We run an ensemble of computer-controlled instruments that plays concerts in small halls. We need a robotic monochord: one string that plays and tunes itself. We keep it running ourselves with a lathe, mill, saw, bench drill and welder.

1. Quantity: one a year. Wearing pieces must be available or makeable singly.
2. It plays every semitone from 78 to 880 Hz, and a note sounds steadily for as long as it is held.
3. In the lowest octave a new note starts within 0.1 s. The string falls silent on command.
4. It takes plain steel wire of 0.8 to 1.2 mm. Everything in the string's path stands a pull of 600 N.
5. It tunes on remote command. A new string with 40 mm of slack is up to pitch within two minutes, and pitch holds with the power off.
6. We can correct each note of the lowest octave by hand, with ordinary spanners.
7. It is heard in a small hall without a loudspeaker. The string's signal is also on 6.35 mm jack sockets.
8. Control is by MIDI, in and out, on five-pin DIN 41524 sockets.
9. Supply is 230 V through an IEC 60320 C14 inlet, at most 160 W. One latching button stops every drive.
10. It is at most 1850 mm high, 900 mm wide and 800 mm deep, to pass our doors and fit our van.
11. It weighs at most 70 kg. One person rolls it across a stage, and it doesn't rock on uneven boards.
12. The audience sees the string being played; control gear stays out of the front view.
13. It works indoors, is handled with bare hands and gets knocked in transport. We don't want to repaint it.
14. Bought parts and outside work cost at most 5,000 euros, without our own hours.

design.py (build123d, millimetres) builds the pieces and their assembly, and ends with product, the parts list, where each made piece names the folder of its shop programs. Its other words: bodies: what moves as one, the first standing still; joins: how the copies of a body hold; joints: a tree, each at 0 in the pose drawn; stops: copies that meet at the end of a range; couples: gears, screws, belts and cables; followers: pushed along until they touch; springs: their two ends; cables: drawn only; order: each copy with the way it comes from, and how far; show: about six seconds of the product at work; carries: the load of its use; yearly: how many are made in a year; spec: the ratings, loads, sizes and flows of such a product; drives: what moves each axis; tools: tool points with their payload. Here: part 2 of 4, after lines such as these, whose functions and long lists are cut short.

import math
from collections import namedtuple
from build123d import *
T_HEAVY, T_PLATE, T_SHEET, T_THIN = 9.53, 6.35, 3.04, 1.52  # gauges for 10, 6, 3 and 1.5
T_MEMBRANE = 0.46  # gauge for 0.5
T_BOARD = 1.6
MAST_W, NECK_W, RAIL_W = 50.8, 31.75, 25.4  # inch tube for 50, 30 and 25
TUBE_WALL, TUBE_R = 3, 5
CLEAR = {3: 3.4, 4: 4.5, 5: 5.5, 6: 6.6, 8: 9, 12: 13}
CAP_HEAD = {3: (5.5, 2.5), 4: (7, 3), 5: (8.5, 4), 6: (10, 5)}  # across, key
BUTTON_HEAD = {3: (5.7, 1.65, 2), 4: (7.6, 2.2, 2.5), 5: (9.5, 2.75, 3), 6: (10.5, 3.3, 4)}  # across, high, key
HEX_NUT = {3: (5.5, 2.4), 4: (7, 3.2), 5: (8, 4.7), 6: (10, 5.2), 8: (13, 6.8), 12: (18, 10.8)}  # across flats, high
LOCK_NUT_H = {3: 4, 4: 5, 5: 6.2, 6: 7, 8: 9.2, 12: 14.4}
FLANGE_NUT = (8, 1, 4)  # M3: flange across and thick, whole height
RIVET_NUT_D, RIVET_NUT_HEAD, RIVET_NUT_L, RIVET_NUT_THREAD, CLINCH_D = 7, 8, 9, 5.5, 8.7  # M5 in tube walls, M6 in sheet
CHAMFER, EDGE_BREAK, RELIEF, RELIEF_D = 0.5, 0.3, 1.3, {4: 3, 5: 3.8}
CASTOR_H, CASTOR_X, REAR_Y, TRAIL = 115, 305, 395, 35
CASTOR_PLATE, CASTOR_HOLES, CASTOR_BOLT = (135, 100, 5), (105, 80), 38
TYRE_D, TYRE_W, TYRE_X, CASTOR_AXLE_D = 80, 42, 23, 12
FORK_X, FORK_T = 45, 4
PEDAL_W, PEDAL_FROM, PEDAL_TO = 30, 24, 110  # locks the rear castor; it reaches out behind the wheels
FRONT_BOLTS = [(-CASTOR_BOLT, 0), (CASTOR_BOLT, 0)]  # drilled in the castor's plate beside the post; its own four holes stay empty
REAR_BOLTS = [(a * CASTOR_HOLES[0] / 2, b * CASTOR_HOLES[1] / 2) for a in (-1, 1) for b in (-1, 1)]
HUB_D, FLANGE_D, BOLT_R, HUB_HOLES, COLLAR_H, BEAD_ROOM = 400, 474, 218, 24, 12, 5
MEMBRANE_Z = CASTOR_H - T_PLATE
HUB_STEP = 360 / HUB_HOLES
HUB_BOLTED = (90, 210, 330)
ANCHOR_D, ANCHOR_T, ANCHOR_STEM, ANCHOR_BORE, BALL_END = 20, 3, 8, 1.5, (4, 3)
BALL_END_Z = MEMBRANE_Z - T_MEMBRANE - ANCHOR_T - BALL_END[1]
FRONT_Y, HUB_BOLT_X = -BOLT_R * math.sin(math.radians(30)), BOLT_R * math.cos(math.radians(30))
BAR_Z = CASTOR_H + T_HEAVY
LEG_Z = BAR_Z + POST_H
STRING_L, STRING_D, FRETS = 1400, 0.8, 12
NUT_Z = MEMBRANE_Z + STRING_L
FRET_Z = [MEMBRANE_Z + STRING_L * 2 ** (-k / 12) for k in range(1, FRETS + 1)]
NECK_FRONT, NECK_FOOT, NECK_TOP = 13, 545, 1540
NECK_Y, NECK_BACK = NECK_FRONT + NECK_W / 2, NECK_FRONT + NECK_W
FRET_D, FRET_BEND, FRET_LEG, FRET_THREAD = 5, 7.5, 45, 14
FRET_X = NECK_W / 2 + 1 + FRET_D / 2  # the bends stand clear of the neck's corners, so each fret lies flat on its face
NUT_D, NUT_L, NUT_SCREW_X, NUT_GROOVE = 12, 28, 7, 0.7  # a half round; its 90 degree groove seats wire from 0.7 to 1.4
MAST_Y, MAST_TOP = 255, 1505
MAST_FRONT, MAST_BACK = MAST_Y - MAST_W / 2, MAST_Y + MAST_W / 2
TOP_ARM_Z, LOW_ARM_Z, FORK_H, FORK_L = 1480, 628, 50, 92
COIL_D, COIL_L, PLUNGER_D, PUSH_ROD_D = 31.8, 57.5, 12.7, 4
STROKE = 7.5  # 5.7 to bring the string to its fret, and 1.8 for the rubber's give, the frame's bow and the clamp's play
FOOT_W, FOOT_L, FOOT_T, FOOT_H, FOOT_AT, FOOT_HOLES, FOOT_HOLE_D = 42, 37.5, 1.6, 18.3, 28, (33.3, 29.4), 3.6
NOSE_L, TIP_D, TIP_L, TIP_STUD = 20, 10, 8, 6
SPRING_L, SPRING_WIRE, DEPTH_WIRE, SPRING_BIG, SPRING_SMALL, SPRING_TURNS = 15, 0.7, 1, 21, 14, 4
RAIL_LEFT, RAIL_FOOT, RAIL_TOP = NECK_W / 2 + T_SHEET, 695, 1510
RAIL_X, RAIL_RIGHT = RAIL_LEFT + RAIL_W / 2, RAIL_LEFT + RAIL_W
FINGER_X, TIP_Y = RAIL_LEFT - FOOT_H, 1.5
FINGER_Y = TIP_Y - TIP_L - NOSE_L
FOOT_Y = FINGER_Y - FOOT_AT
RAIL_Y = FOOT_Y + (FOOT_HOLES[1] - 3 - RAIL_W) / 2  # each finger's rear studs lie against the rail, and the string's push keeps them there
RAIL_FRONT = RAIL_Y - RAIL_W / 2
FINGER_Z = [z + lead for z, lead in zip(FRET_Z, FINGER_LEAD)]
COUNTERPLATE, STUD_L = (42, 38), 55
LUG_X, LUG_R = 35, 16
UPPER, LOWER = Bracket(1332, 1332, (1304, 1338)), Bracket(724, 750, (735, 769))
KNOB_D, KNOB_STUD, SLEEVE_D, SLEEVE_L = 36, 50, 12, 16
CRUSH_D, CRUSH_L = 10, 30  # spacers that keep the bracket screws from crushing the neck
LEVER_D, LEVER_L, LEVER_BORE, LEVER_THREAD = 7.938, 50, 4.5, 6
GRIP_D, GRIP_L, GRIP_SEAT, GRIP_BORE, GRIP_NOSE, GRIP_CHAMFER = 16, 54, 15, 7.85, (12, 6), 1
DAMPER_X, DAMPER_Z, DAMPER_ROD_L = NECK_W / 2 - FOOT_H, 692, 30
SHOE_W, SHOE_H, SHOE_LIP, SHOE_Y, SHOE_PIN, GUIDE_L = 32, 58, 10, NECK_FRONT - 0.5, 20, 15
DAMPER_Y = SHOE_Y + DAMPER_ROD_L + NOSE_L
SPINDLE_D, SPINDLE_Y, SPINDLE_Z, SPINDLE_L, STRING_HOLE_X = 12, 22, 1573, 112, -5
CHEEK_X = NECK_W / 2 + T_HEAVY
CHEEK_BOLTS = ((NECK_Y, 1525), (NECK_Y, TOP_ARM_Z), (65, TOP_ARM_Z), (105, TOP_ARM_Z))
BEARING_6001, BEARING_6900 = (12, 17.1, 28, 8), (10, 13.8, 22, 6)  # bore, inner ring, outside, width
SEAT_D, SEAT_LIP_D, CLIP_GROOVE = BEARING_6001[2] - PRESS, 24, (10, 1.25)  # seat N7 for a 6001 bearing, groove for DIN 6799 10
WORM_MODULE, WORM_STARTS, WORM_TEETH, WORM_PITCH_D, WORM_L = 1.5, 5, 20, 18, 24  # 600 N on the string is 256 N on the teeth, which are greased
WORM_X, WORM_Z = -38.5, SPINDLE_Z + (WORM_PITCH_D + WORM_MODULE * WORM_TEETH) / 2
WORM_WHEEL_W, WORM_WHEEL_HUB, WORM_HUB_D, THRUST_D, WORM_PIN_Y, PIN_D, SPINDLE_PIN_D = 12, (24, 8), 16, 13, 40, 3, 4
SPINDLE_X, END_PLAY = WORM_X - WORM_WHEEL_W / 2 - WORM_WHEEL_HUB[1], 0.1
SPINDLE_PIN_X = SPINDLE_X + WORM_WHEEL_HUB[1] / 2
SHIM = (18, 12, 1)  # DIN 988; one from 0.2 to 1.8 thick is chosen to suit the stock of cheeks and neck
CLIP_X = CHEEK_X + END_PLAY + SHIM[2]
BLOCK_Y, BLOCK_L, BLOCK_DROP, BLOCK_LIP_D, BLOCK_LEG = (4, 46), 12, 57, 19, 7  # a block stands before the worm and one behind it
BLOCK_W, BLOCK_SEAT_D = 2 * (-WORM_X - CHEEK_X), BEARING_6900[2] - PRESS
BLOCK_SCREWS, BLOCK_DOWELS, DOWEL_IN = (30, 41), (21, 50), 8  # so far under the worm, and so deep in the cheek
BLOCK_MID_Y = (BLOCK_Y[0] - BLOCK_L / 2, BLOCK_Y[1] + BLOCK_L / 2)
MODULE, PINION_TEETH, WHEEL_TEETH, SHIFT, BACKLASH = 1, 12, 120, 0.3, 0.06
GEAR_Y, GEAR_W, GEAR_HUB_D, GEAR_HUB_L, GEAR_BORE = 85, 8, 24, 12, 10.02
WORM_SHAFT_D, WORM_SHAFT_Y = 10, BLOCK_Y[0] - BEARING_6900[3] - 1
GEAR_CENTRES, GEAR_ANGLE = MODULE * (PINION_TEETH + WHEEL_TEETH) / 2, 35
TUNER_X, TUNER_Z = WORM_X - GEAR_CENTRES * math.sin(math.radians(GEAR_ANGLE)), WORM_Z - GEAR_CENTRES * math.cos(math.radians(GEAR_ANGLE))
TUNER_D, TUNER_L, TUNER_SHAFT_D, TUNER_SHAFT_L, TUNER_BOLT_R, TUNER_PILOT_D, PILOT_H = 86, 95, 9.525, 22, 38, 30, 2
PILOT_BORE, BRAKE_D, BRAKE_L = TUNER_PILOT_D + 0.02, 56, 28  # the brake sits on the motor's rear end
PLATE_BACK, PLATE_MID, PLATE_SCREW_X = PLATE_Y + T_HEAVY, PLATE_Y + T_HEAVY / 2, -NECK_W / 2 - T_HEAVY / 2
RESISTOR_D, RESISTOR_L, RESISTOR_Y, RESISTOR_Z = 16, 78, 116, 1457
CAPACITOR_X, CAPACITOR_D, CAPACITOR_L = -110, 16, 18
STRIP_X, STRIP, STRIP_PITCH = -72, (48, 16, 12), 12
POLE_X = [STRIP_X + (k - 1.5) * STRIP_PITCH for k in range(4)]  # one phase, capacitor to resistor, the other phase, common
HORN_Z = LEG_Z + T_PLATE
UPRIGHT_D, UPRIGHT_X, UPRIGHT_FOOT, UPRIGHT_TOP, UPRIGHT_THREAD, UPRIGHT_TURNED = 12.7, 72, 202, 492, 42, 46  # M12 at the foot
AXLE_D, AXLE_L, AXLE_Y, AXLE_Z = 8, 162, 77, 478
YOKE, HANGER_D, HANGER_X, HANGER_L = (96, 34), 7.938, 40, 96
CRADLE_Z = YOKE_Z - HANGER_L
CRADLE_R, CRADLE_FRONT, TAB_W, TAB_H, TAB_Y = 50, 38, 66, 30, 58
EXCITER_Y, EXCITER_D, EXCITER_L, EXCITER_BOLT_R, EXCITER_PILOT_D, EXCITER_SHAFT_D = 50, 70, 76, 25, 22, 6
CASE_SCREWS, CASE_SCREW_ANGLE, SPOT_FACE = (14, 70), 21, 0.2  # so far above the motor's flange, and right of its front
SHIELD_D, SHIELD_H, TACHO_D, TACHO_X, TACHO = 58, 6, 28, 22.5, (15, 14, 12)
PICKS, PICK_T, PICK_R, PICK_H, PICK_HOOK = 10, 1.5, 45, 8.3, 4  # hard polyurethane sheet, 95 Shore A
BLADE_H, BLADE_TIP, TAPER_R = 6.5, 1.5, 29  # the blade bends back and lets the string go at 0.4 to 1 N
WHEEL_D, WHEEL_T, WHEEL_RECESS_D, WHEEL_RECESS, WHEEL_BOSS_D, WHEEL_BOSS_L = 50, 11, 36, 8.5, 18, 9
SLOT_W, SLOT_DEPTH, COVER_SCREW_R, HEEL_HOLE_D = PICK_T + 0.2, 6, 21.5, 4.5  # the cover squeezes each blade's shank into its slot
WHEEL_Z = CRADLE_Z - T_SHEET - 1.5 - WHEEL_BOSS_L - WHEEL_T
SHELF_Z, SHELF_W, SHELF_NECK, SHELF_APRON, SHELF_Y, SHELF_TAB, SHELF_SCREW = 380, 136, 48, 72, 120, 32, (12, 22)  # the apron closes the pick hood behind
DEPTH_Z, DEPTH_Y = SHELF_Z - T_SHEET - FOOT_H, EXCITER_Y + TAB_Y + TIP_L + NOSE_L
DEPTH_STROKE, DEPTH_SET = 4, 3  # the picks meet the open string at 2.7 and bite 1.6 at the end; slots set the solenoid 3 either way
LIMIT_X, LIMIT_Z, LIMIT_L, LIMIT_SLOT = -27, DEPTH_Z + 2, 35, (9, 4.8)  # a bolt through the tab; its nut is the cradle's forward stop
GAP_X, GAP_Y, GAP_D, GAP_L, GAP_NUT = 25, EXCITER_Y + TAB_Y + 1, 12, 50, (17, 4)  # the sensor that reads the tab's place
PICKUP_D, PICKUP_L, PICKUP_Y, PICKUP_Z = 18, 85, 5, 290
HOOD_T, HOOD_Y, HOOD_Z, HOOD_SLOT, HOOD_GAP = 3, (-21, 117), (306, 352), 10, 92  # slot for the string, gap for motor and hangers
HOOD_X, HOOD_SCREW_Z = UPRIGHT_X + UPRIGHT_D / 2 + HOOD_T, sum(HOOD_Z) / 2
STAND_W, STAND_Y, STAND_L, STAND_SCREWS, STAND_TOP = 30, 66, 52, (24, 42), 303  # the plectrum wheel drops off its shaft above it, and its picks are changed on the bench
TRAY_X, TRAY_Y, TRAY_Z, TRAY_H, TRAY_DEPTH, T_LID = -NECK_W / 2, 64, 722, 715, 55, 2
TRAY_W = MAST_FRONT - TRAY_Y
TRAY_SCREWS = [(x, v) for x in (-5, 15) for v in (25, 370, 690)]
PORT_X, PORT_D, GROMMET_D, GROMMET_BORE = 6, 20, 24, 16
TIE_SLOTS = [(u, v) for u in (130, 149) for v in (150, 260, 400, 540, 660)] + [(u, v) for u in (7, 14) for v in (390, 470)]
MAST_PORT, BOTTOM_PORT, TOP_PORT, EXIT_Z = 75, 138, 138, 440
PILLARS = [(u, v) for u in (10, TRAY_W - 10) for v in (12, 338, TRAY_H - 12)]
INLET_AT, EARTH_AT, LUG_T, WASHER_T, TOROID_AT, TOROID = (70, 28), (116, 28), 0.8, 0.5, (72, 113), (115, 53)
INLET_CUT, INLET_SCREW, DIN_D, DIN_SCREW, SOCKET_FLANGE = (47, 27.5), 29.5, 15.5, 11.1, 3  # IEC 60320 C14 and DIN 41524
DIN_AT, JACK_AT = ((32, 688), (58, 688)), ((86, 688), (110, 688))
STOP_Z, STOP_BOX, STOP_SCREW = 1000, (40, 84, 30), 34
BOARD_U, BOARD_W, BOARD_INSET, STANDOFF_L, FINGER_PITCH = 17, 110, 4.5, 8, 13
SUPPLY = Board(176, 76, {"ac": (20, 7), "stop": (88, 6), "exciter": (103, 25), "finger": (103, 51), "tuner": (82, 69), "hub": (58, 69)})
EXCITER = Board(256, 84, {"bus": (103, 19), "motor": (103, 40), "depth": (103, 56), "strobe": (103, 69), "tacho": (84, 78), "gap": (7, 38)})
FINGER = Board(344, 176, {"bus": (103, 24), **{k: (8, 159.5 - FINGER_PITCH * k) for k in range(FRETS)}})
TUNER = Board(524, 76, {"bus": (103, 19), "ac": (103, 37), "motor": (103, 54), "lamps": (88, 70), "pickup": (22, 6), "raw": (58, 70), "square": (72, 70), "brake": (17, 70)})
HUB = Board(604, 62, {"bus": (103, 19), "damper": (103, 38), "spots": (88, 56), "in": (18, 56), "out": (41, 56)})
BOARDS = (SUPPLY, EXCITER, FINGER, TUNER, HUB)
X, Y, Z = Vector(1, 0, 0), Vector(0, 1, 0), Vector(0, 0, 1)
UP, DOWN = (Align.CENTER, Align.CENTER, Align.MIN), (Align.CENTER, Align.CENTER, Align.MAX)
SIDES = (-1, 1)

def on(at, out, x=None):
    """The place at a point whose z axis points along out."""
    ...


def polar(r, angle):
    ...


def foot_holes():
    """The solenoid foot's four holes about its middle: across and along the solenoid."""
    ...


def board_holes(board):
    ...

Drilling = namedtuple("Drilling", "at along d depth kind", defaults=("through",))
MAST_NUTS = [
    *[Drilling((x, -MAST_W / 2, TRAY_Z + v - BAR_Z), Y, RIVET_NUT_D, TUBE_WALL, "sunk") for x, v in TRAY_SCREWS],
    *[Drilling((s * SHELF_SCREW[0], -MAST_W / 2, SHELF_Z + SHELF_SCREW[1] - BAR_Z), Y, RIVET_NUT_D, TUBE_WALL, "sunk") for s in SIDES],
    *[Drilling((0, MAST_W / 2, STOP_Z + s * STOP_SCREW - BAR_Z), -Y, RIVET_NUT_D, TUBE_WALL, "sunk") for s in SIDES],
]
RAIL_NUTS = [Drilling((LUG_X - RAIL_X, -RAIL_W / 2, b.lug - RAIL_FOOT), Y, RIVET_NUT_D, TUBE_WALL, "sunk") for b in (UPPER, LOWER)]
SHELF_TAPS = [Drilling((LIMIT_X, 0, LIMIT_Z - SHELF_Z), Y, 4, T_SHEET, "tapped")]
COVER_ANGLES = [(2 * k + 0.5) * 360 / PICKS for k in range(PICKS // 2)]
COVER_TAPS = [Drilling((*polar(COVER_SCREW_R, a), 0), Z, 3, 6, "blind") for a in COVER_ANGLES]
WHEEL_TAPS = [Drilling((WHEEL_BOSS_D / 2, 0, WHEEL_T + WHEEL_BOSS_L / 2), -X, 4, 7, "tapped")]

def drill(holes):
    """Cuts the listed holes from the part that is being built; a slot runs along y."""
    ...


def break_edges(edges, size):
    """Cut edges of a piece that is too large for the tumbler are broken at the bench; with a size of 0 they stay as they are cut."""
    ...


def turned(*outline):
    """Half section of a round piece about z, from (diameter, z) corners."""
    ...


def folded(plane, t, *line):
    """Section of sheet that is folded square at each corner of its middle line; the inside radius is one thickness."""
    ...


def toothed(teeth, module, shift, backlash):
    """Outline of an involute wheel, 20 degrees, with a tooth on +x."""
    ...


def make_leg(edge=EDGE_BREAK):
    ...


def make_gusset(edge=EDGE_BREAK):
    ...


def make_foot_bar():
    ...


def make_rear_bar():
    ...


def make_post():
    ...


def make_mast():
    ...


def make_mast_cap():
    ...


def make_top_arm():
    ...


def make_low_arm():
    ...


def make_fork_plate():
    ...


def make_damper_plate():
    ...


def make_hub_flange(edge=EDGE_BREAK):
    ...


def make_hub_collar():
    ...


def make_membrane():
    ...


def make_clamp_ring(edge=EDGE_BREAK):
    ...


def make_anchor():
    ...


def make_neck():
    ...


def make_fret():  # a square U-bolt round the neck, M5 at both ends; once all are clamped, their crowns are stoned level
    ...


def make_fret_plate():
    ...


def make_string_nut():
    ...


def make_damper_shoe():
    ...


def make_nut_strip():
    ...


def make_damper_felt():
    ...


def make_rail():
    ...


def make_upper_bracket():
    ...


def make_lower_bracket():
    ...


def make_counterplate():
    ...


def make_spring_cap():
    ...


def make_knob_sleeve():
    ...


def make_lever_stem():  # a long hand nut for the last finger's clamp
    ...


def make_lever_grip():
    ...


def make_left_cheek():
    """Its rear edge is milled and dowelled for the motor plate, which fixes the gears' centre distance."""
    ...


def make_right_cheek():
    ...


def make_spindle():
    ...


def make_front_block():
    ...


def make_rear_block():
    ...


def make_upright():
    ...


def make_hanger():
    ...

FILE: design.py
def make_cradle_plate():
    """The origin lies on the motor's axis; the depth solenoid pushes on the tab at the back."""
    ears = [(s * HANGER_X, AXLE_Y - EXCITER_Y) for s in SIDES]
    with BuildPart() as plate:
        with BuildSketch():
            Circle(CRADLE_R)
            with Locations(ears):
                Circle(8)
            with Locations((0, -CRADLE_FRONT)):
                Rectangle(3 * CRADLE_R, CRADLE_FRONT + CRADLE_R - 6, align=(Align.CENTER, Align.MIN), mode=Mode.INTERSECT)
            Circle((EXCITER_PILOT_D + 0.3) / 2, mode=Mode.SUBTRACT)
            with Locations(*ears, *[polar(EXCITER_BOLT_R, 45 + 90 * k) for k in range(4)]):
                Circle(CLEAR[4] / 2, mode=Mode.SUBTRACT)
        extrude(amount=T_SHEET)
        extrude(folded(Plane.YZ, T_SHEET, (EXCITER_D / 2, T_SHEET / 2), (TAB_Y - T_SHEET / 2, T_SHEET / 2), (TAB_Y - T_SHEET / 2, TAB_H)), TAB_W / 2, both=True)
        with BuildSketch(Plane.XZ.offset(-TAB_Y)):
            with Locations((LIMIT_X, LIMIT_Z - CRADLE_Z + T_SHEET)):
                SlotOverall(*LIMIT_SLOT, rotation=90)
        extrude(amount=T_SHEET, mode=Mode.SUBTRACT)
    return plate.part


def make_plectrum_hub():
    top = WHEEL_T + WHEEL_BOSS_L
    with BuildPart() as hub:
        revolve(turned((WHEEL_RECESS_D, 0), (WHEEL_D, 0), (WHEEL_D, WHEEL_T), (WHEEL_BOSS_D, WHEEL_T), (WHEEL_BOSS_D, top - CHAMFER), (WHEEL_BOSS_D - 2 * CHAMFER, top),
                       (EXCITER_SHAFT_D + 2 * CHAMFER, top), (EXCITER_SHAFT_D, top - CHAMFER), (EXCITER_SHAFT_D, WHEEL_RECESS), (WHEEL_RECESS_D, WHEEL_RECESS)), Axis.Z)
        with PolarLocations(WHEEL_D / 2, PICKS):
            Box(WHEEL_D / 2, SLOT_W, SLOT_DEPTH, align=UP, mode=Mode.SUBTRACT)
        drill(COVER_TAPS + WHEEL_TAPS)
    return hub.part


def make_plectrum():  # its hook lies behind the hub's rim and its heel in the cover, so the blade leaves the slot without a notch
    inside = WHEEL_RECESS_D / 2
    with BuildPart() as pick:
        with BuildSketch() as outline:
            Polygon((inside - PICK_HOOK, -T_THIN), (inside, -T_THIN), (inside, 0), (TAPER_R, 0), (PICK_R, (BLADE_H - BLADE_TIP) / 2), (PICK_R, (BLADE_H + BLADE_TIP) / 2),
                    (TAPER_R, BLADE_H), (inside, BLADE_H), (inside, PICK_H), (inside - PICK_HOOK, PICK_H), align=None)
            fillet(outline.vertices().group_by(Axis.X)[-1], BLADE_TIP / 3)
        extrude(amount=PICK_T)
    return pick.part


def make_wheel_cover():
    with BuildPart() as cover:
        with BuildSketch():
            Circle(WHEEL_D / 2 + 1)
            with Locations([polar(COVER_SCREW_R, a) for a in COVER_ANGLES]):
                Circle(CLEAR[3] / 2, mode=Mode.SUBTRACT)
            with PolarLocations((WHEEL_RECESS_D - PICK_HOOK) / 2, PICKS):
                Circle(HEEL_HOLE_D / 2, mode=Mode.SUBTRACT)
        extrude(amount=T_THIN)
    return cover.part


def make_shelf():
    """An apron across the back of the cradle, a top that carries the depth solenoid, and a tab on the mast; the origin lies on top of the apron's face."""
    half, length = T_SHEET / 2, MAST_FRONT - SHELF_Y
    with BuildPart() as shelf:
        extrude(folded(Plane.YZ, T_SHEET, (half, -SHELF_APRON), (half, -half), (length - half, -half), (length - half, SHELF_TAB)), SHELF_W / 2, both=True)
        with BuildSketch():
            right = ((SHELF_W / 2, -1), (SHELF_W / 2, 16), (SHELF_NECK / 2, 50), (SHELF_NECK / 2, length + 1))
            Polygon(*right, *[(-x, y) for x, y in right[::-1]], align=None)
            with Locations([(a, DEPTH_Y + FOOT_AT + b - SHELF_Y) for a, b in foot_holes()]):
                SlotCenterToCenter(2 * DEPTH_SET, CLEAR[3], rotation=90, mode=Mode.SUBTRACT)
        extrude(amount=SHELF_APRON, both=True, mode=Mode.INTERSECT)
        with Locations(on((0, 0, DEPTH_Z - SHELF_Z), -Y)):
            Hole((TIP_D + 2) / 2, T_SHEET)
        with Locations(on((GAP_X, 0, DEPTH_Z - SHELF_Z), -Y)):
            Hole((GAP_D + 0.4) / 2, T_SHEET)
        with Locations([on((s * SHELF_SCREW[0], length, SHELF_SCREW[1]), Y) for s in SIDES]):
            Hole(CLEAR[5] / 2, T_SHEET)
        drill(SHELF_TAPS)
    return shelf.part


def make_pickup_stand():
    half, height = T_SHEET / 2, PICKUP_Z - HORN_Z
    with BuildPart() as stand:
        extrude(folded(Plane.YZ, T_SHEET, (STAND_L, half), (half, half), (half, STAND_TOP - HORN_Z)), STAND_W / 2, both=True)
        fillet(stand.edges().filter_by(Axis.Y).group_by(Axis.Z)[-1], STAND_W / 3)
        with Locations(on((0, 0, height), -Y)):
            Hole((PICKUP_D + 0.4) / 2, T_SHEET)
        with Locations([(0, y, T_SHEET) for y in STAND_SCREWS]):
            Hole(CLEAR[4] / 2, T_SHEET)
    return stand.part


def make_pick_hood():
    """A clear box, open to the back, that slides on from the front past the string; its sides lie outside the uprights."""
    half, bend, depth, high = HOOD_T / 2, 2 * HOOD_T, HOOD_Y[1] - HOOD_Y[0], HOOD_Z[1] - HOOD_Z[0]
    side, back = HOOD_X - half, (Align.CENTER, Align.MIN)
    with BuildPart() as hood:
        extrude(folded(Plane.XY.offset(bend), HOOD_T, (-side, depth), (-side, half), (side, half), (side, depth)), high - 2 * bend, dir=Z)
        extrude(folded(Plane.YZ, HOOD_T, (depth, half), (half, half), (half, high - half), (depth, high - half)), HOOD_X - bend, both=True)
        with BuildSketch():
            with Locations((0, -6 - HOOD_Y[0])):
                RectangleRounded(HOOD_SLOT, depth, 3, align=back)
            with Locations([(s * (UPRIGHT_X - 0.5), AXLE_Y - UPRIGHT_D / 2 - 0.3 - HOOD_Y[0]) for s in SIDES]):
                RectangleRounded(UPRIGHT_D + 0.3, depth, 3, align=back)
        extrude(amount=high, mode=Mode.SUBTRACT)
        with BuildSketch(Plane.XY.offset(high - HOOD_T)):
            with Locations((0, 6 - HOOD_Y[0])):
                RectangleRounded(HOOD_GAP, depth, 5, align=back)
        extrude(amount=HOOD_T, mode=Mode.SUBTRACT)
        drill([Drilling((s * HOOD_X, AXLE_Y - HOOD_Y[0], HOOD_SCREW_Z - HOOD_Z[0]), -s * X, CLEAR[4], HOOD_T) for s in SIDES])
    return hood.part


# ---- Electronics tray


def make_tray(edge=EDGE_BREAK):  # u runs back and v up from its lower front corner
    half, bend, rim = T_THIN / 2, 2 * T_THIN, T_THIN + TRAY_DEPTH - 0.3
    with BuildPart() as tray:
        extrude(folded(Plane.XZ.offset(-bend), T_THIN, (half, rim), (half, half), (TRAY_W - half, half), (TRAY_W - half, rim)), TRAY_H - 2 * bend, dir=Y)
        extrude(folded(Plane.YZ.offset(bend), T_THIN, (half, rim), (half, half), (TRAY_H - half, half), (TRAY_H - half, rim)), TRAY_W - 2 * bend, dir=X)
        cut = tray.faces().filter_by(GeomType.PLANE).filter_by(lambda face: face.area < TRAY_H * T_THIN)
        break_edges([e for face in cut for e in face.edges() if e.length > 1.1 * T_THIN], edge)
        with BuildSketch():
            with Locations([(BOARD_U + u, b.v + v) for b in BOARDS for u, v in board_holes(b)]):
                Circle(4.2 / 2)  # M3 clinch standoffs
            with Locations(PILLARS):
                Circle(CLEAR[4] / 2)
            with Locations(EARTH_AT):
                Circle(4 / 2)  # M4 clinch stud
            with Locations(TOROID_AT):
                Circle(CLEAR[6] / 2)
            with Locations(INLET_AT):
                RectangleRounded(INLET_CUT[0] + 0.4, INLET_CUT[1] + 0.4, 2)
            with Locations(DIN_AT):
                Circle((DIN_D + 0.4) / 2)
            with Locations(JACK_AT):
                Circle(10.4 / 2)
            with Locations(socket_screws()):
                Circle(CLEAR[3] / 2)
            with Locations(TIE_SLOTS):
                SlotOverall(6, 2, rotation=90)  # cable ties hold the loom here; they are left out
        extrude(amount=T_THIN, mode=Mode.SUBTRACT)
        windows = [wire for face in tray.faces().filter_by(Plane.XY) for wire in face.inner_wires() if wire.edges().filter_by(GeomType.LINE)]
        break_edges([e for wire in windows for e in wire.edges()], edge)
        for x, v in TRAY_SCREWS:
            with Locations(on((TRAY_W, v, x - TRAY_X), X)):
                Hole(CLEAR[5] / 2, T_THIN)
        with Locations([on(at, out) for at, out in tray_ports()]):
            Hole(PORT_D / 2, T_THIN)
    return tray.part


def socket_screws():
    return [(INLET_AT[0] + s * INLET_SCREW, INLET_AT[1]) for s in SIDES] + [(u, v + s * DIN_SCREW) for u, v in DIN_AT for s in SIDES]


def tray_ports():
    w = PORT_X - TRAY_X
    return (((TRAY_W, MAST_PORT, w), X), ((BOTTOM_PORT, 0, w), -Y), ((TOP_PORT, TRAY_H, w), Y))


def make_lid():
    with BuildPart() as lid:
        with BuildSketch():
            RectangleRounded(TRAY_W - 0.5, TRAY_H, 3, align=(Align.MIN, Align.MIN))
            with Locations(PILLARS):
                Circle(CLEAR[4] / 2, mode=Mode.SUBTRACT)
            with Locations((0, FINGER.v + FINGER.h / 2)):  # open to the front, so that the lid comes off with the fingers plugged in
                RectangleRounded(2 * (BOARD_U + FINGER.headers[0][0] + 5), FRETS * FINGER_PITCH + 4, 4, mode=Mode.SUBTRACT)
            with Locations([(TRAY_W / 2, v) for v in (TOROID_AT[1], HUB.v + HUB.h)]):
                with GridLocations(12, 1, 7, 1):
                    SlotOverall(40, 3, rotation=90, mode=Mode.SUBTRACT)  # vents
        extrude(amount=T_LID)
    return lid.part


def bare_board(board):
    with BuildPart() as card:
        with BuildSketch():
            Rectangle(BOARD_W, board.h, align=(Align.MIN, Align.MIN))
            with Locations(board_holes(board)):
                Circle(3.2 / 2, mode=Mode.SUBTRACT)
        extrude(amount=T_BOARD)
    return card.part


def make_supply_board():
    return bare_board(SUPPLY)


def make_exciter_board():
    return bare_board(EXCITER)


def make_finger_board():
    return bare_board(FINGER)


def make_tuner_board():
    return bare_board(TUNER)


def make_hub_board():
    return bare_board(HUB)


# ---- Standard parts


def hexagon(flats, height, mode=Mode.ADD, z=0):
    with BuildSketch(Plane.XY.offset(z)) as section:
        RegularPolygon(flats / 2, 6, major_radius=False)
    extrude(section.sketch, height, mode=mode)


def make_cap_screw(d, length):
    with BuildPart() as screw:
        Cylinder(CAP_HEAD[d][0] / 2, d, align=UP)
        Cylinder(d / 2, length, align=DOWN)
        hexagon(CAP_HEAD[d][1], -0.55 * d, Mode.SUBTRACT, d)
    return screw.part


def make_button_screw(d, length):
    across, high, key = BUTTON_HEAD[d]
    with BuildPart() as screw:
        with BuildSketch(Plane.XZ):
            with BuildLine():
                Polyline((0.2 * across, high), (0, high), (0, -length), (d / 2, -length), (d / 2, 0), (across / 2, 0), (across / 2, 0.15 * high))
                RadiusArc((across / 2, 0.15 * high), (0.2 * across, high), -0.6 * across)
            make_face()
        revolve(axis=Axis.Z)
        hexagon(key, -0.6 * high, Mode.SUBTRACT, high)
    return screw.part


def make_hex_bolt(d, length):
    with BuildPart() as bolt:
        hexagon(HEX_NUT[d][0], 0.66 * d)
        Cylinder(d / 2, length, align=DOWN)
    return bolt.part


def make_nut(d, size=None):
    with BuildPart() as nut:
        hexagon(*(size or HEX_NUT[d]))
        Hole(d / 2)
    return nut.part


def make_lock_nut(d):
    flats, high = HEX_NUT[d]
    with BuildPart() as nut:
        hexagon(flats, high)
        with Locations((0, 0, high)):
            Cone(0.47 * flats, 0.4 * flats, LOCK_NUT_H[d] - high, align=UP)
        Hole(d / 2)
    return nut.part


def make_flange_nut():
    across, thick, high = FLANGE_NUT
    with BuildPart() as nut:
        Cylinder(across / 2, thick, align=UP)
        hexagon(HEX_NUT[3][0], high)
        Hole(3 / 2)
    return nut.part


def make_clinch_nut():
    with BuildPart() as nut:
        revolve(turned((6, -0.9), (CLINCH_D, -0.9), (CLINCH_D, 0), (11, 0), (11, 4), (6, 4)), Axis.Z)
    return nut.part


def make_rivet_nut():
    """As it is set: the head lies in its countersink, and the shank bulges behind the wall."""
    d, bulge = RIVET_NUT_D, RIVET_NUT_D + 1.6
    with BuildPart() as nut:
        revolve(turned((5, 0), (RIVET_NUT_HEAD, 0), (d, (RIVET_NUT_HEAD - d) / 2), (d, TUBE_WALL), (bulge, TUBE_WALL), (bulge, TUBE_WALL + 1), (d, TUBE_WALL + 1.5),
                       (d, RIVET_NUT_L), (5, RIVET_NUT_L)), Axis.Z)
    return nut.part


def make_rod(d, length, align=DOWN):
    with BuildPart() as rod:
        Cylinder(d / 2, length, align=align)
    return rod.part


def make_set_screw(d, length):
    with BuildPart() as screw:
        Cylinder(d / 2, length, align=DOWN)
        hexagon(d / 2, -d / 2, Mode.SUBTRACT)
    return screw.part


def make_ring(outside, bore, width):
    with BuildPart() as ring:
        Cylinder(outside / 2, width, align=UP)
        Hole(bore / 2)
    return ring.part


def make_clip():
    with BuildPart() as clip:
        with BuildSketch():
            Circle(10)
            Circle(CLIP_GROOVE[0] / 2, mode=Mode.SUBTRACT)
            Rectangle(12, 8.4, align=(Align.MIN, Align.CENTER), mode=Mode.SUBTRACT)
        extrude(amount=1.2)
    return clip.part


def make_pillar(length, male=False):
    with BuildPart() as pillar:
        hexagon(7, length)
        with Locations((0, 0, length)):
            Hole(4 / 2, 10)
        Cylinder(4 / 2, TIP_STUD if male else 10, align=DOWN if male else UP, mode=Mode.ADD if male else Mode.SUBTRACT)
    return pillar.part


def make_grommet(wall):
    with BuildPart() as grommet:
        revolve(turned((GROMMET_BORE, 1.5), (GROMMET_D, 1.5), (GROMMET_D, 0), (PORT_D, 0), (PORT_D, -wall), (PORT_D + 2, -wall), (PORT_D, -wall - 1.5), (GROMMET_BORE, -wall - 1.5)), Axis.Z)
    return grommet.part


def make_shaft_collar():
    with BuildPart() as collar:
        Cylinder(8, 8, align=UP)
        Hole(AXLE_D / 2)
        drill([Drilling((8, 0, 4), -X, 4, 8)])
    return collar.part


# ---- Bought units


def castor_plate():
    with BuildSketch() as plate:
        RectangleRounded(*CASTOR_PLATE[:2], 8)
        with GridLocations(*CASTOR_HOLES, 2, 2):
            Circle(CLEAR[8] / 2, mode=Mode.SUBTRACT)
    return plate.sketch


def castor_fork(top, trail):
    """Adds two legs and the axle bolt with its spacers to the part that is being built."""
    axle = (trail, TYRE_D / 2 - CASTOR_H)
    for s in SIDES:
        with BuildSketch(Plane.YZ.offset(s * FORK_X)) as leg:
            Polygon((-36, top), (axle[0] - 15, axle[1]), (axle[0] + 15, axle[1]), (36, top), align=None)
            with Locations(axle):
                Circle(15)
        extrude(leg.sketch, FORK_T, dir=s * X)
        with BuildSketch(Plane.YZ.offset(s * (FORK_X + FORK_T))) as head:
            with Locations(axle):
                RegularPolygon(19 / 2, 6, major_radius=False)
        extrude(head.sketch, 8, dir=s * X)
    with Locations(on((0, *axle), X)):
        Cylinder(CASTOR_AXLE_D / 2, 2 * FORK_X)
        Cylinder(9, 2 * TYRE_X - TYRE_W - 0.2)
        with Locations([(0, 0, s * FORK_X) for s in SIDES]):
            Cylinder(9, 2 * (FORK_X - TYRE_X) - TYRE_W - 0.2)


def make_fixed_castor():
    with BuildPart() as castor:
        extrude(castor_plate(), -CASTOR_PLATE[2])
        castor_fork(-CASTOR_PLATE[2], 0)
        with Locations(FRONT_BOLTS):
            Hole(CLEAR[8] / 2, CASTOR_PLATE[2])
    return castor.part


def make_swivel_plate():
    with BuildPart() as plate:
        extrude(castor_plate(), -CASTOR_PLATE[2])
        revolve(turned((0, -5), (60, -5), (60, -15), (20, -15), (20, -20.2), (40, -20.2), (40, -25), (0, -25)), Axis.Z)
    return plate.part


def make_swivel_fork():
    with BuildPart() as fork:
        with Locations((0, 0, -15.1)):
            Box(2 * (FORK_X + FORK_T), 72, 5, align=DOWN)
        Hole(20.2 / 2)
        castor_fork(-20, TRAIL)
        with Locations((0, PEDAL_FROM, -19)):
            Box(PEDAL_W, PEDAL_TO - PEDAL_FROM, 4, align=(Align.CENTER, Align.MIN, Align.MAX))
    return fork.part


def make_castor_wheel():
    with BuildPart() as wheel:
        Cylinder(TYRE_D / 2, TYRE_W)
        fillet(wheel.edges().filter_by(GeomType.CIRCLE), 4)
        for s in SIDES:
            revolve(turned((32, s * TYRE_W / 2), (36, s * (TYRE_W / 2 - 5)), (54, s * (TYRE_W / 2 - 5)), (58, s * TYRE_W / 2)), Axis.Z, mode=Mode.SUBTRACT)
        Hole((CASTOR_AXLE_D + 0.1) / 2)
    return wheel.part


def make_solenoid():
    """It pushes along +z from its front face at z = 0; the foot lies toward +x."""
    pole = -22
    with BuildPart() as case:
        with BuildSketch(Plane.XY.offset(-FOOT_AT - FOOT_L / 2)):
            for s in SIDES:
                Polygon(*[(x, s * y) for x, y in ((FOOT_H, 10), (FOOT_H, FOOT_W / 2), (FOOT_H - FOOT_T, FOOT_W / 2), (FOOT_H - FOOT_T, 10.7), (13, 7), (14.5, 6))][::s], align=None)
        extrude(amount=FOOT_L)
        revolve(turned((PUSH_ROD_D + 0.1, 0), (COIL_D - 2, 0), (COIL_D, -1), (COIL_D, 1 - COIL_L), (COIL_D - 2, -COIL_L), (18, -COIL_L), (18, -COIL_L - 2.5),
                       (PLUNGER_D + 0.1, -COIL_L - 2.5), (PLUNGER_D + 0.1, pole), (PUSH_ROD_D + 0.1, pole)), Axis.Z)
        drill([Drilling((FOOT_H, a, b - FOOT_AT), -X, FOOT_HOLE_D, FOOT_T) for a, b in foot_holes()])
    return case.part


def make_plunger(stroke):  # with the M4 adapters on its rod and tail as one piece
    face, tail, socket = -22 - stroke, -COIL_L - SPRING_L, TIP_STUD + 2
    with BuildPart() as plunger:
        revolve(turned((0, NOSE_L - socket), (4, NOSE_L - socket), (4, NOSE_L), (7, NOSE_L), (7, 0), (PUSH_ROD_D, 0), (PUSH_ROD_D, face), (PLUNGER_D, face),
                       (PLUNGER_D, tail), (4, tail), (4, tail + socket), (0, tail + socket)), Axis.Z)
    return plunger.part


def make_return_spring(wire):
    """A conical coil with a flat turn at each end; the wide end lies on z = 0."""
    turns, rise, steps = SPRING_TURNS + 1.5, SPRING_L - wire, 12
    coil = []
    for k in range(round(turns * steps) + 1):
        share = min(max((k / steps - 0.75) / SPRING_TURNS, 0), 1)
        coil.append((*polar((SPRING_BIG + (SPRING_SMALL - SPRING_BIG) * share) / 2, k * 360 / steps), wire / 2 + rise * share))
    with BuildPart() as spring:
        with BuildLine():
            path = Spline(*coil)
        with BuildSketch(Plane(origin=path @ 0, z_dir=path % 0)):
            Circle(wire / 2)
        sweep(path=path, is_frenet=True)
    return spring.part


def make_fingertip():
    with BuildPart() as tip:
        Cylinder(TIP_D / 2, TIP_L, align=UP)
        fillet(tip.edges().sort_by(Axis.Z)[-1], 1)
        Cylinder(4 / 2, TIP_STUD, align=DOWN)
    return tip.part


def make_ball_knob():
    with BuildPart() as knob:
        with Locations((0, 0, KNOB_D / 2 - 2)):
            Sphere(KNOB_D / 2)
        split(bisect_by=Plane.XY)
        Cylinder(6 / 2, KNOB_STUD, align=DOWN)
    return knob.part


def make_worm():
    """Right-handed, axial section with 20 degree flanks; the origin lies in the middle of the thread."""
    lead, pitch_r = math.pi * WORM_MODULE * WORM_STARTS, WORM_PITCH_D / 2
    half = lambda r: (math.pi * WORM_MODULE / 2 - 0.15 - 2 * (r - pitch_r) * math.tan(math.radians(20))) * 180 / lead
    radii, step, twist = (pitch_r - 1.25 * WORM_MODULE, pitch_r, pitch_r + WORM_MODULE), 360 / WORM_STARTS, 360 * WORM_L / lead
    with BuildSketch(Plane.XY.offset(-WORM_L / 2)) as section:
        with BuildLine():
            for k in range(WORM_STARTS):
                at = k * step - 90 - twist / 2
                for s in SIDES:
                    ThreePointArc(*[polar(r, at + s * half(r)) for r in radii])
                ThreePointArc(*[polar(radii[2], at + s * half(radii[2])) for s in (-1, 0, 1)])
                ThreePointArc(polar(radii[0], at + half(radii[0])), polar(radii[0], at + step / 2), polar(radii[0], at + step - half(radii[0])))
        make_face()
    nose, hub, end = BLOCK_Y[0] + END_PLAY / 2 - SPINDLE_Y, BLOCK_Y[1] - 1 - SPINDLE_Y, BLOCK_Y[1] - END_PLAY / 2 - SPINDLE_Y
    with BuildPart() as worm:
        add(Solid.extrude_linear_with_rotation(section.sketch.face(), (0, 0, -WORM_L / 2), (0, 0, WORM_L), twist))
        revolve(turned((0, nose), (THRUST_D, nose), (THRUST_D, WORM_L / 2), (WORM_HUB_D, WORM_L / 2), (WORM_HUB_D, hub), (THRUST_D, hub), (THRUST_D, end), (0, end)), Axis.Z)
        Hole(WORM_SHAFT_D / 2)
        drill([Drilling((0, WORM_HUB_D / 2, WORM_PIN_Y - SPINDLE_Y), -Y, PIN_D, WORM_HUB_D)])
    return worm.part


def make_worm_wheel():  # helical teeth without their throat
    twist = math.degrees(WORM_WHEEL_W * WORM_STARTS * WORM_MODULE / WORM_PITCH_D / (WORM_MODULE * WORM_TEETH / 2))
    section = Pos(0, 0, -WORM_WHEEL_W / 2) * Rot(0, 0, 90 + 180 / WORM_TEETH - twist / 2) * toothed(WORM_TEETH, WORM_MODULE, 0, 0.1)
    with BuildPart() as wheel:
        add(Solid.extrude_linear_with_rotation(section.face(), (0, 0, -WORM_WHEEL_W / 2), (0, 0, WORM_WHEEL_W), twist))
        with Locations((0, 0, -WORM_WHEEL_W / 2)):
            Cylinder(WORM_WHEEL_HUB[0] / 2, WORM_WHEEL_HUB[1], align=DOWN)
        Cylinder(16 / 2, -WORM_X - CHEEK_X, align=UP)
        Hole(SPINDLE_D / 2)
        drill([Drilling((0, WORM_WHEEL_HUB[0] / 2, SPINDLE_PIN_X - WORM_X), -Y, SPINDLE_PIN_D, WORM_WHEEL_HUB[0])])
    return wheel.part


def motor_case(d, length, pilot, shaft_d, bolts, thread):
    """The mounting face lies on z = 0 and the shaft points up."""
    with BuildPart() as case:
        Cylinder(d / 2, length, align=DOWN)
        chamfer(case.edges().filter_by(GeomType.CIRCLE), 2)
        Cylinder(pilot / 2, PILOT_H, align=UP)
        with Locations((0, 0, -length / 2)):
            Cylinder(d / 4 + 0.3, length - 24 + 0.2, mode=Mode.SUBTRACT)
        with Locations((0, 0, PILOT_H)):
            Hole((shaft_d + 0.1) / 2, length - 2 if shaft_d > EXCITER_SHAFT_D else None)
        drill([Drilling((*p, 0), -Z, thread, 10) for p in bolts])
    return case.part


def motor_rotor(d, length, shaft_d, out, rear):
    with BuildPart() as rotor:
        with Locations((0, 0, -length / 2)):
            Cylinder(d / 4, length - 24)
        with Locations((0, 0, out)):
            Cylinder(shaft_d / 2, out + length + rear, align=DOWN)
            with Locations((0, shaft_d / 2 - 0.5)):
                Box(shaft_d, 1, 11, align=(Align.CENTER, Align.MIN, Align.MAX), mode=Mode.SUBTRACT)
        if rear > 0:
            with Locations((0, 0, -length - rear)):
                Cylinder(TACHO_D / 2, 5, align=UP)
                with PolarLocations(TACHO_D / 2, PICKS):
                    Box(3, 3, 5, align=UP, mode=Mode.SUBTRACT)
    return rotor.part


TUNER_BOLTS = [polar(TUNER_BOLT_R, a) for a in (0, 120, 240)]
EXCITER_BOLTS = [polar(EXCITER_BOLT_R, 45 + 90 * k) for k in range(4)]
CASE_OUT = Vector(polar(1, 180 - CASE_SCREW_ANGLE))
CASE_TAPS = [Drilling(CASE_OUT * (EXCITER_D / 2 - SPOT_FACE) - Z * high, -CASE_OUT, 3, 8) for high in CASE_SCREWS]


def make_tuner_motor():
    return motor_case(TUNER_D, TUNER_L, TUNER_PILOT_D, TUNER_SHAFT_D, TUNER_BOLTS, 5)


def make_tuner_brake():
    with BuildPart() as brake:
        Cylinder(BRAKE_D / 2, BRAKE_L, align=UP)
        chamfer(brake.edges().sort_by(Axis.Z)[-1], 1)
    return brake.part


def make_tuner_rotor():
    return motor_rotor(TUNER_D, TUNER_L, TUNER_SHAFT_D, TUNER_SHAFT_L, -5)


def make_exciter_motor():
    with BuildPart() as case:
        add(motor_case(EXCITER_D, EXCITER_L, EXCITER_PILOT_D, EXCITER_SHAFT_D, EXCITER_BOLTS, 4))
        with Locations([on(hole.at, CASE_OUT) for hole in CASE_TAPS]):
            Cylinder(6.5 / 2, 1, align=UP, mode=Mode.SUBTRACT)
        drill(CASE_TAPS)
    return case.part


def make_exciter_shield():
    with BuildPart() as shield:
        Cylinder(SHIELD_D / 2, SHIELD_H, align=UP)
        chamfer(shield.edges().sort_by(Axis.Z)[-1], 1)
        Hole((EXCITER_SHAFT_D + 0.1) / 2)
        drill([Drilling((TACHO_X, 0, SHIELD_H), -Z, 3, SHIELD_H)])
    return shield.part


def make_exciter_rotor():
    return motor_rotor(EXCITER_D, EXCITER_L, EXCITER_SHAFT_D, CRADLE_Z - WHEEL_Z - WHEEL_RECESS, SHIELD_H + 6)


def make_speed_sensor():
    with BuildPart() as sensor:
        Box(*TACHO, align=UP)
        fillet(sensor.edges().filter_by(Axis.Z), 2)
        Hole(CLEAR[3] / 2)
    return sensor.part


def make_pickup():
    with BuildPart() as pickup:
        revolve(turned((0, 1), (13, 1), (13, 0), (PICKUP_D, 0), (PICKUP_D, PICKUP_L - 6), (12, PICKUP_L), (0, PICKUP_L)), Axis.Z)
    return pickup.part


def make_gap_sensor():
    with BuildPart() as sensor:
        revolve(turned((0, 0), (GAP_D, 0), (GAP_D, GAP_L - 5), (8, GAP_L), (0, GAP_L)), Axis.Z)
    return sensor.part


def make_lamp():
    with BuildPart() as lamp:
        with Locations((0, 0, 3)):
            Sphere(4.5)
        split(bisect_by=Plane.XY)
        Cylinder(7, 4, align=UP)
        Cylinder(4 / 2, 6, align=DOWN)
    return lamp.part


def make_resistor():
    with BuildPart() as resistor:
        revolve(turned((4.3, 0), (10, 0), (10, 5), (RESISTOR_D + 1, 5), (RESISTOR_D + 1, 10), (RESISTOR_D, 10), (RESISTOR_D, RESISTOR_L - 5),
                       (RESISTOR_D + 1, RESISTOR_L - 5), (RESISTOR_D + 1, RESISTOR_L), (4.3, RESISTOR_L)), Axis.Z)
    return resistor.part


def make_capacitor():
    with BuildPart() as capacitor:
        Cylinder(CAPACITOR_D / 2, CAPACITOR_L, align=UP)
        fillet(capacitor.edges().sort_by(Axis.Z)[-1], 2)
        Cylinder(4 / 2, 6, align=DOWN)
    return capacitor.part


def make_terminal_strip():
    with BuildPart() as strip:
        Box(*STRIP, align=UP)
        with Locations((0, 0, STRIP[2])):
            with GridLocations(STRIP_PITCH * 2, 1, 2, 1):
                CounterBoreHole(CLEAR[3] / 2, 6.5 / 2, STRIP[2] - 5)
            with GridLocations(STRIP_PITCH, 1, len(POLE_X), 1):
                Hole(2, 4)
    return strip.part


def make_transformer():
    with BuildPart() as toroid:
        Cylinder(TOROID[0] / 2, TOROID[1], align=UP)
        fillet(toroid.edges().filter_by(GeomType.CIRCLE), 9)
        with Locations((0, 0, TOROID[1])):
            Hole(20, 4)
        drill([Drilling((0, 0, 0), Z, 6, 14)])
    return toroid.part


def make_inlet():
    with BuildPart() as inlet:
        with BuildSketch():
            RectangleRounded(2 * INLET_SCREW + 9, INLET_CUT[1] + 3, 4)
            with Locations([(s * INLET_SCREW, 0) for s in SIDES]):
                Circle(CLEAR[3] / 2, mode=Mode.SUBTRACT)
        extrude(amount=SOCKET_FLANGE)
        with BuildSketch(Plane.XY.offset(-3)):
            RectangleRounded(*INLET_CUT, 2)
        extrude(amount=23)
        with BuildSketch(Plane.XY.offset(-3)):
            with Locations((-12, 0)):
                RectangleRounded(16.5, 24.5, 3)
        extrude(amount=16, mode=Mode.SUBTRACT)
        with Locations((15, 0, -3)):
            Box(10, 18, 2, align=DOWN)
    return inlet.part


def make_din_socket():
    with BuildPart() as socket:
        with BuildSketch():
            SlotOverall(2 * DIN_SCREW + 7, DIN_D + 3, rotation=90)
            with Locations([(0, s * DIN_SCREW) for s in SIDES]):
                Circle(CLEAR[3] / 2, mode=Mode.SUBTRACT)
        extrude(amount=SOCKET_FLANGE)
        with Locations((0, 0, -T_THIN)):
            Cylinder(DIN_D / 2, 14 + T_THIN, align=UP)
            with PolarLocations(3.5, 5, angular_range=180, endpoint=True):
                Cylinder(0.8, 8, align=UP, mode=Mode.SUBTRACT)
    return socket.part


def make_jack():
    with BuildPart() as jack:
        revolve(turned((6.4, -7), (10, -7), (10, 0), (17, 0), (17, 18), (0, 18), (0, 16), (6.4, 16)), Axis.Z)
    return jack.part


def make_stop_box():
    with BuildPart() as box:
        Box(*STOP_BOX, align=UP)
        fillet(box.edges().filter_by(Axis.Z), 6)
        with Locations([(0, s * STOP_SCREW, STOP_BOX[2]) for s in SIDES]):
            CounterBoreHole(CLEAR[5] / 2, 5, STOP_BOX[2] - 10)
        with Locations((0, 0, STOP_BOX[2])):
            Hole(16.1 / 2, 14)
            with Locations((0, 0, -6)):
                Cylinder(10.2, 8, align=DOWN, mode=Mode.SUBTRACT)
    return box.part

def make_stop_button():
    with BuildPart() as button:
        revolve(turned((0, -10), (20, -10), (20, -6), (16, -6), (16, 8), (32, 10), (32, 16), (22, 20), (0, 21)), Axis.Z)
    return button.part


# ---- Places

FINGER_AT = [on((FINGER_X, FINGER_Y, z), Y, X) for z in FINGER_Z]
DAMPER_AT, DEPTH_AT = on((DAMPER_X, DAMPER_Y, DAMPER_Z), -Y, X), on((0, DEPTH_Y, DEPTH_Z), -Y, Z)
SOLENOID_AT = [*FINGER_AT, DAMPER_AT]
PUSHER_AT = [*SOLENOID_AT, DEPTH_AT]
STUD_AT = [(FOOT_Y + b, z + a) for z in FINGER_Z for a, b in foot_holes()]
LEVER_STUD = 4 * (FRETS - 1)
CASTOR_AT = [Pos(s * CASTOR_X, FRONT_Y, CASTOR_H) for s in SIDES] + [Pos(0, REAR_Y, CASTOR_H) * Rot(0, 0, 90)]
CASTOR_BOLT_AT = [at * Pos(p) * Rot(0, 0, 90) for at, bolts in zip(CASTOR_AT, (FRONT_BOLTS, FRONT_BOLTS, REAR_BOLTS)) for p in bolts]
TYRE_AT = [(x + s * TYRE_X, y, TYRE_D / 2) for x, y in ((-CASTOR_X, FRONT_Y), (CASTOR_X, FRONT_Y), (0, REAR_Y + TRAIL)) for s in SIDES]
SHOE_AT = on((DAMPER_X, SHOE_Y, DAMPER_Z), -Y, X)
BLOCK_AT = [on((WORM_X, y + s * BLOCK_L, WORM_Z), -s * Y, s * X) for s, y in zip(SIDES, BLOCK_Y)]
SPINDLE_BEARING_AT = [on((s * CHEEK_X, SPINDLE_Y, SPINDLE_Z), -s * X) for s in SIDES]
WORM_BEARING_AT = [at * Pos(0, 0, BLOCK_L - BEARING_6900[3]) for at in BLOCK_AT]
TUNER_AT = on((TUNER_X, PLATE_BACK, TUNER_Z), -Y, X)
PINION_TURN = ((GEAR_ANGLE - 90) * (1 + WHEEL_TEETH / PINION_TEETH) + 180 + 180 / PINION_TEETH) % (360 / PINION_TEETH)
PINION_AT = on((TUNER_X, GEAR_Y - 1, TUNER_Z), Y, -X) * Rot(0, 0, PINION_TURN)
EXCITER_AT, SHIELD_Z = on((0, EXCITER_Y, CRADLE_Z), -Z, Y), CRADLE_Z + EXCITER_L
WHEEL_AT = Pos(0, EXCITER_Y, WHEEL_Z)
TRAY_AT = on((TRAY_X, TRAY_Y, TRAY_Z), X, Y)
STOP_AT = on((0, MAST_BACK, STOP_Z), Y, -X)


def in_tray(u, v, w=0, out=Z):
    return TRAY_AT * on((u, v, w), out, X)


def board_at(board):
    return in_tray(BOARD_U, board.v, STANDOFF_L)


if __name__ == "__main__":
    leg, foot_bar, post, fixed_castor, tyre = make_leg(), make_foot_bar(), make_post(), make_fixed_castor(), make_castor_wheel()
    fret, fret_plate, counterplate, knob, sleeve = make_fret(), make_fret_plate(), make_counterplate(), make_ball_knob(), make_knob_sleeve()
    solenoid, plunger, spring, cap, tip = make_solenoid(), make_plunger(STROKE), make_return_spring(SPRING_WIRE), make_spring_cap(), make_fingertip()
    upright, hanger, plectrum, lamp, collar = make_upright(), make_hanger(), make_plectrum(), make_lamp(), make_shaft_collar()
    stud, nut_3, nut_5, flange_screw, board_screw, standoff = make_rod(3, STUD_L), make_lock_nut(3), make_lock_nut(5), make_button_screw(6, 10), make_button_screw(3, 6), make_ring(4.2, 3, STANDOFF_L)
    rivet_nut, flange_nut, nut_strip, flipped = make_rivet_nut(), make_flange_nut(), make_nut_strip(), Pos(0, 0, T_HEAVY) * Rot(0, 180, 0)
    assembly = Compound(children=[
        Pos(0, 0, CASTOR_H) * Rot(0, 0, 90) * make_rear_bar(),  # Rear bar-1
        *[Pos(0, 0, CASTOR_H) * side * foot_bar for side in (flipped, Pos())],  # Foot bar
        *[Pos(x, y, BAR_Z) * post for x, y in ((-CASTOR_X, FRONT_Y), (CASTOR_X, FRONT_Y), (0, REAR_Y))],  # Post
        *[Pos(0, 0, LEG_Z) * side * leg for side in (flipped, Pos())],  # Leg
        Pos(0, 0, LEG_Z - T_PLATE) * make_gusset(),  # Gusset-1
        Pos(0, MAST_Y, BAR_Z) * make_mast(),  # Mast-1
        Pos(0, MAST_Y, MAST_TOP) * make_mast_cap(),  # Mast cap-1
        on((0, NECK_BACK, TOP_ARM_Z), Y, X) * make_top_arm(),  # Top arm-1
        on((0, NECK_BACK, LOW_ARM_Z), Y, X) * make_low_arm(),  # Low arm-1
        on((-NECK_W / 2 - T_PLATE, NECK_Y, LOW_ARM_Z), X, Y) * make_fork_plate(),  # Fork plate-1
        on((NECK_W / 2, NECK_Y, LOW_ARM_Z), X, Y) * make_damper_plate(),  # Damper plate-1

        *[at * fixed_castor for at in CASTOR_AT[:2]],  # Fixed castor
        *[on(at, X) * tyre for at in TYRE_AT[:4]],  # Front wheel
        CASTOR_AT[2] * make_swivel_plate(),  # Swivel plate-1
        Pos(0, REAR_Y, CASTOR_H) * make_swivel_fork(),  # Swivel fork-1
        *[on(at, X) * tyre for at in TYRE_AT[4:]],  # Rear wheel
        *[at * Pos(0, 0, T_HEAVY) * make_hex_bolt(8, 25) for at in CASTOR_BOLT_AT],  # Castor bolt
        *[at * on((0, 0, -CASTOR_PLATE[2]), -Z, X) * make_lock_nut(8) for at in CASTOR_BOLT_AT],  # Castor nut
        *[Pos(0, MAST_Y, BAR_Z) * on(hole.at, hole.along) * rivet_nut for hole in MAST_NUTS],  # Mast nut

        Pos(0, 0, MEMBRANE_Z) * make_hub_flange(),  # Hub flange-1
        Pos(0, 0, CASTOR_H) * make_hub_collar(),  # Hub collar-1
        Pos(0, 0, MEMBRANE_Z - T_MEMBRANE) * make_membrane(),  # Membrane-1
        Pos(0, 0, MEMBRANE_Z - T_MEMBRANE - T_SHEET) * make_clamp_ring(),  # Clamp ring-1
        *[on((*polar(BOLT_R, k * HUB_STEP), MEMBRANE_Z - T_MEMBRANE - T_SHEET), -Z) * flange_screw for k in range(HUB_HOLES) if k * HUB_STEP not in HUB_BOLTED],  # Flange screw
        *[Pos(*polar(BOLT_R, a), BAR_Z) * make_cap_screw(6, 16) for a in HUB_BOLTED],  # Hub screw
        Pos(0, 0, MEMBRANE_Z - T_MEMBRANE) * make_anchor(),  # Anchor-1
        Pos(0, 0, MEMBRANE_Z) * nut_5,  # Anchor nut-1
        Pos(0, 0, BALL_END_Z) * make_ring(BALL_END[0], STRING_D, BALL_END[1]),  # Ball end-1

        Pos(0, NECK_Y, NECK_FOOT) * make_neck(),  # Neck-1
        on((-NECK_W / 2 - T_PLATE, NECK_Y, LOW_ARM_Z), -X) * make_hex_bolt(8, 65),  # Neck bolt-1
        on((NECK_W / 2 + T_PLATE, NECK_Y, LOW_ARM_Z), X) * make_lock_nut(8),  # Neck nut-1
        *[Pos(0, NECK_FRONT - FRET_D / 2, z) * fret for z in FRET_Z],  # Fret
        *[on((0, NECK_BACK, z), Y, X) * fret_plate for z in FRET_Z],  # Fret plate
        *[on((s * FRET_X, NECK_BACK + T_SHEET, z), Y) * nut_5 for z in FRET_Z for s in SIDES],  # Fret nut
        on((-NUT_L / 2, NECK_FRONT, NUT_Z), X, -Z) * make_string_nut(),  # String nut-1
        *[on((s * NUT_SCREW_X, NECK_FRONT + TUBE_WALL, NUT_Z), Y) * make_cap_screw(4, 8) for s in SIDES],  # Nut screw

        Pos(RAIL_X, RAIL_Y, RAIL_FOOT) * make_rail(),  # Rail-1
        Pos(0, 0, UPPER.lug) * make_upper_bracket(),  # Upper bracket-1
        Pos(0, 0, LOWER.lug) * make_lower_bracket(),  # Lower bracket-1
        *[on((NECK_W / 2 - TUBE_WALL, NECK_Y, z), -X) * make_ring(CRUSH_D, 6.4, CRUSH_L) for z in UPPER.bolts + LOWER.bolts],  # Crush sleeve
        *[on((NECK_W / 2 - TUBE_WALL - CRUSH_L, NECK_Y, z), -X) * make_cap_screw(6, 45) for z in UPPER.bolts + LOWER.bolts],  # Bracket screw
        *[on((RAIL_LEFT, NECK_Y, z), X) * make_lock_nut(6) for z in UPPER.bolts + LOWER.bolts],  # Bracket nut
        *[Pos(RAIL_X, RAIL_Y, RAIL_FOOT) * on(hole.at, hole.along) * rivet_nut for hole in RAIL_NUTS],  # Rail nut
        *[on((LUG_X, RAIL_FRONT - T_SHEET, b.lug), -Y) * make_button_screw(5, 12) for b in (UPPER, LOWER)],  # Lug screw
        *[on((NECK_W / 2, RAIL_Y, b.knob), -X) * make_clinch_nut() for b in (UPPER, LOWER)],  # Knob nut
        *[on((RAIL_RIGHT, RAIL_Y, b.knob), X) * sleeve for b in (UPPER, LOWER)],  # Knob sleeve
        *[on((RAIL_RIGHT + SLEEVE_L, RAIL_Y, b.knob), X) * knob for b in (UPPER, LOWER)],  # Ball knob
        *[at * solenoid for at in SOLENOID_AT],  # Solenoid
        *[at * plunger for at in SOLENOID_AT],  # Plunger
        *[at * on((0, 0, -COIL_L), -Z) * spring for at in SOLENOID_AT],  # Return spring
        DEPTH_AT * solenoid,  # Depth solenoid-1
        DEPTH_AT * make_plunger(DEPTH_STROKE),  # Depth plunger-1
        DEPTH_AT * on((0, 0, -COIL_L), -Z) * make_return_spring(DEPTH_WIRE),  # Depth spring-1
        *[at * Pos(0, 0, -COIL_L - SPRING_L) * cap for at in PUSHER_AT],  # Spring cap
        *[at * on((FOOT_H - FOOT_T, s * FOOT_HOLES[0] / 2, -FOOT_AT), -X, Z) * nut_strip for at in PUSHER_AT for s in SIDES],  # Nut strip
        *[at * Pos(0, 0, NOSE_L) * tip for at in (*FINGER_AT, DEPTH_AT)],  # Fingertip
        *[on((RAIL_RIGHT, FOOT_Y, z), X, Z) * counterplate for z in FINGER_Z],  # Counterplate
        *[on((RAIL_LEFT - FOOT_T - T_SHEET + STUD_L, y, z), X) * stud for y, z in STUD_AT],  # Clamp stud
        *[on((RAIL_RIGHT + T_SHEET, y, z), X, Y) * flange_nut for k, (y, z) in enumerate(STUD_AT) if k != LEVER_STUD],  # Clamp nut
        on((RAIL_RIGHT + T_SHEET, *STUD_AT[LEVER_STUD]), X) * make_lever_stem(),  # Lever stem-1
        on((RAIL_RIGHT + T_SHEET + LEVER_L - GRIP_SEAT, *STUD_AT[LEVER_STUD]), X) * make_lever_grip(),  # Lever grip-1

        DAMPER_AT * Pos(0, 0, NOSE_L) * make_pillar(DAMPER_ROD_L, male=True),  # Damper rod-1
        SHOE_AT * make_damper_shoe(),  # Damper shoe-1
        SHOE_AT * on((0, 0, T_THIN), -Z) * make_rod(4, 10, UP),  # Shoe stud-1
        SHOE_AT * on((0, -SHOE_PIN, T_THIN), -Z) * make_rod(4, GUIDE_L, UP),  # Guide stud-1
        SHOE_AT * Pos(0, 0, T_THIN) * make_damper_felt(),  # Damper felt-1
        *[on((NECK_W / 2 + T_PLATE, DAMPER_Y + FOOT_AT + b, DAMPER_Z + a), X) * make_cap_screw(3, 12) for a, b in foot_holes()],  # Damper screw

        on((-NECK_W / 2, SPINDLE_Y, SPINDLE_Z), -X, -Y) * make_left_cheek(),  # Left cheek-1
        on((NECK_W / 2, SPINDLE_Y, SPINDLE_Z), X, Y) * make_right_cheek(),  # Right cheek-1
        *[on((-CHEEK_X, y, z), -X) * make_cap_screw(6, 50) for y, z in CHEEK_BOLTS],  # Cheek screw
        *[at * make_ring(BEARING_6001[2], BEARING_6001[1] + 0.1, BEARING_6001[3]) for at in SPINDLE_BEARING_AT],  # Spindle bearing
        *[at * make_ring(BEARING_6001[1], BEARING_6001[0], BEARING_6001[3]) for at in SPINDLE_BEARING_AT],  # Spindle race
        on((SPINDLE_X, SPINDLE_Y, SPINDLE_Z), X, Y) * make_spindle(),  # Spindle-1
        on((CLIP_X - SHIM[2], SPINDLE_Y, SPINDLE_Z), X) * make_ring(*SHIM),  # Spindle shim-1
        on((CLIP_X, SPINDLE_Y, SPINDLE_Z), X, -Z) * make_clip(),  # Spindle clip-1
        on((WORM_X, SPINDLE_Y, SPINDLE_Z), X, Y) * make_worm_wheel(),  # Worm wheel-1
        Pos(SPINDLE_PIN_X, SPINDLE_Y, SPINDLE_Z - WORM_WHEEL_HUB[0] / 2) * make_rod(SPINDLE_PIN_D, WORM_WHEEL_HUB[0], UP),  # Spindle pin-1
        BLOCK_AT[0] * make_front_block(),  # Front block-1
        *[on((-CHEEK_X - BLOCK_LEG, BLOCK_MID_Y[0], WORM_Z - drop), -X) * make_button_screw(5, 16) for drop in BLOCK_SCREWS],  # Front block screw
        *[on((DOWEL_IN - CHEEK_X, BLOCK_MID_Y[0], WORM_Z - drop), -X) * make_rod(5, 16, UP) for drop in BLOCK_DOWELS],  # Front block dowel
        BLOCK_AT[1] * make_rear_block(),  # Rear block-1
        *[on((-CHEEK_X - BLOCK_W, BLOCK_MID_Y[1], WORM_Z - drop), -X) * make_button_screw(5, 35) for drop in BLOCK_SCREWS],  # Rear block screw
        *[on((T_HEAVY - CHEEK_X, BLOCK_MID_Y[1], WORM_Z - drop), -X) * make_rod(5, 16, UP) for drop in BLOCK_DOWELS],  # Rear block dowel
        *[at * make_ring(BEARING_6900[2], BEARING_6900[1] + 0.1, BEARING_6900[3]) for at in WORM_BEARING_AT],  # Worm bearing
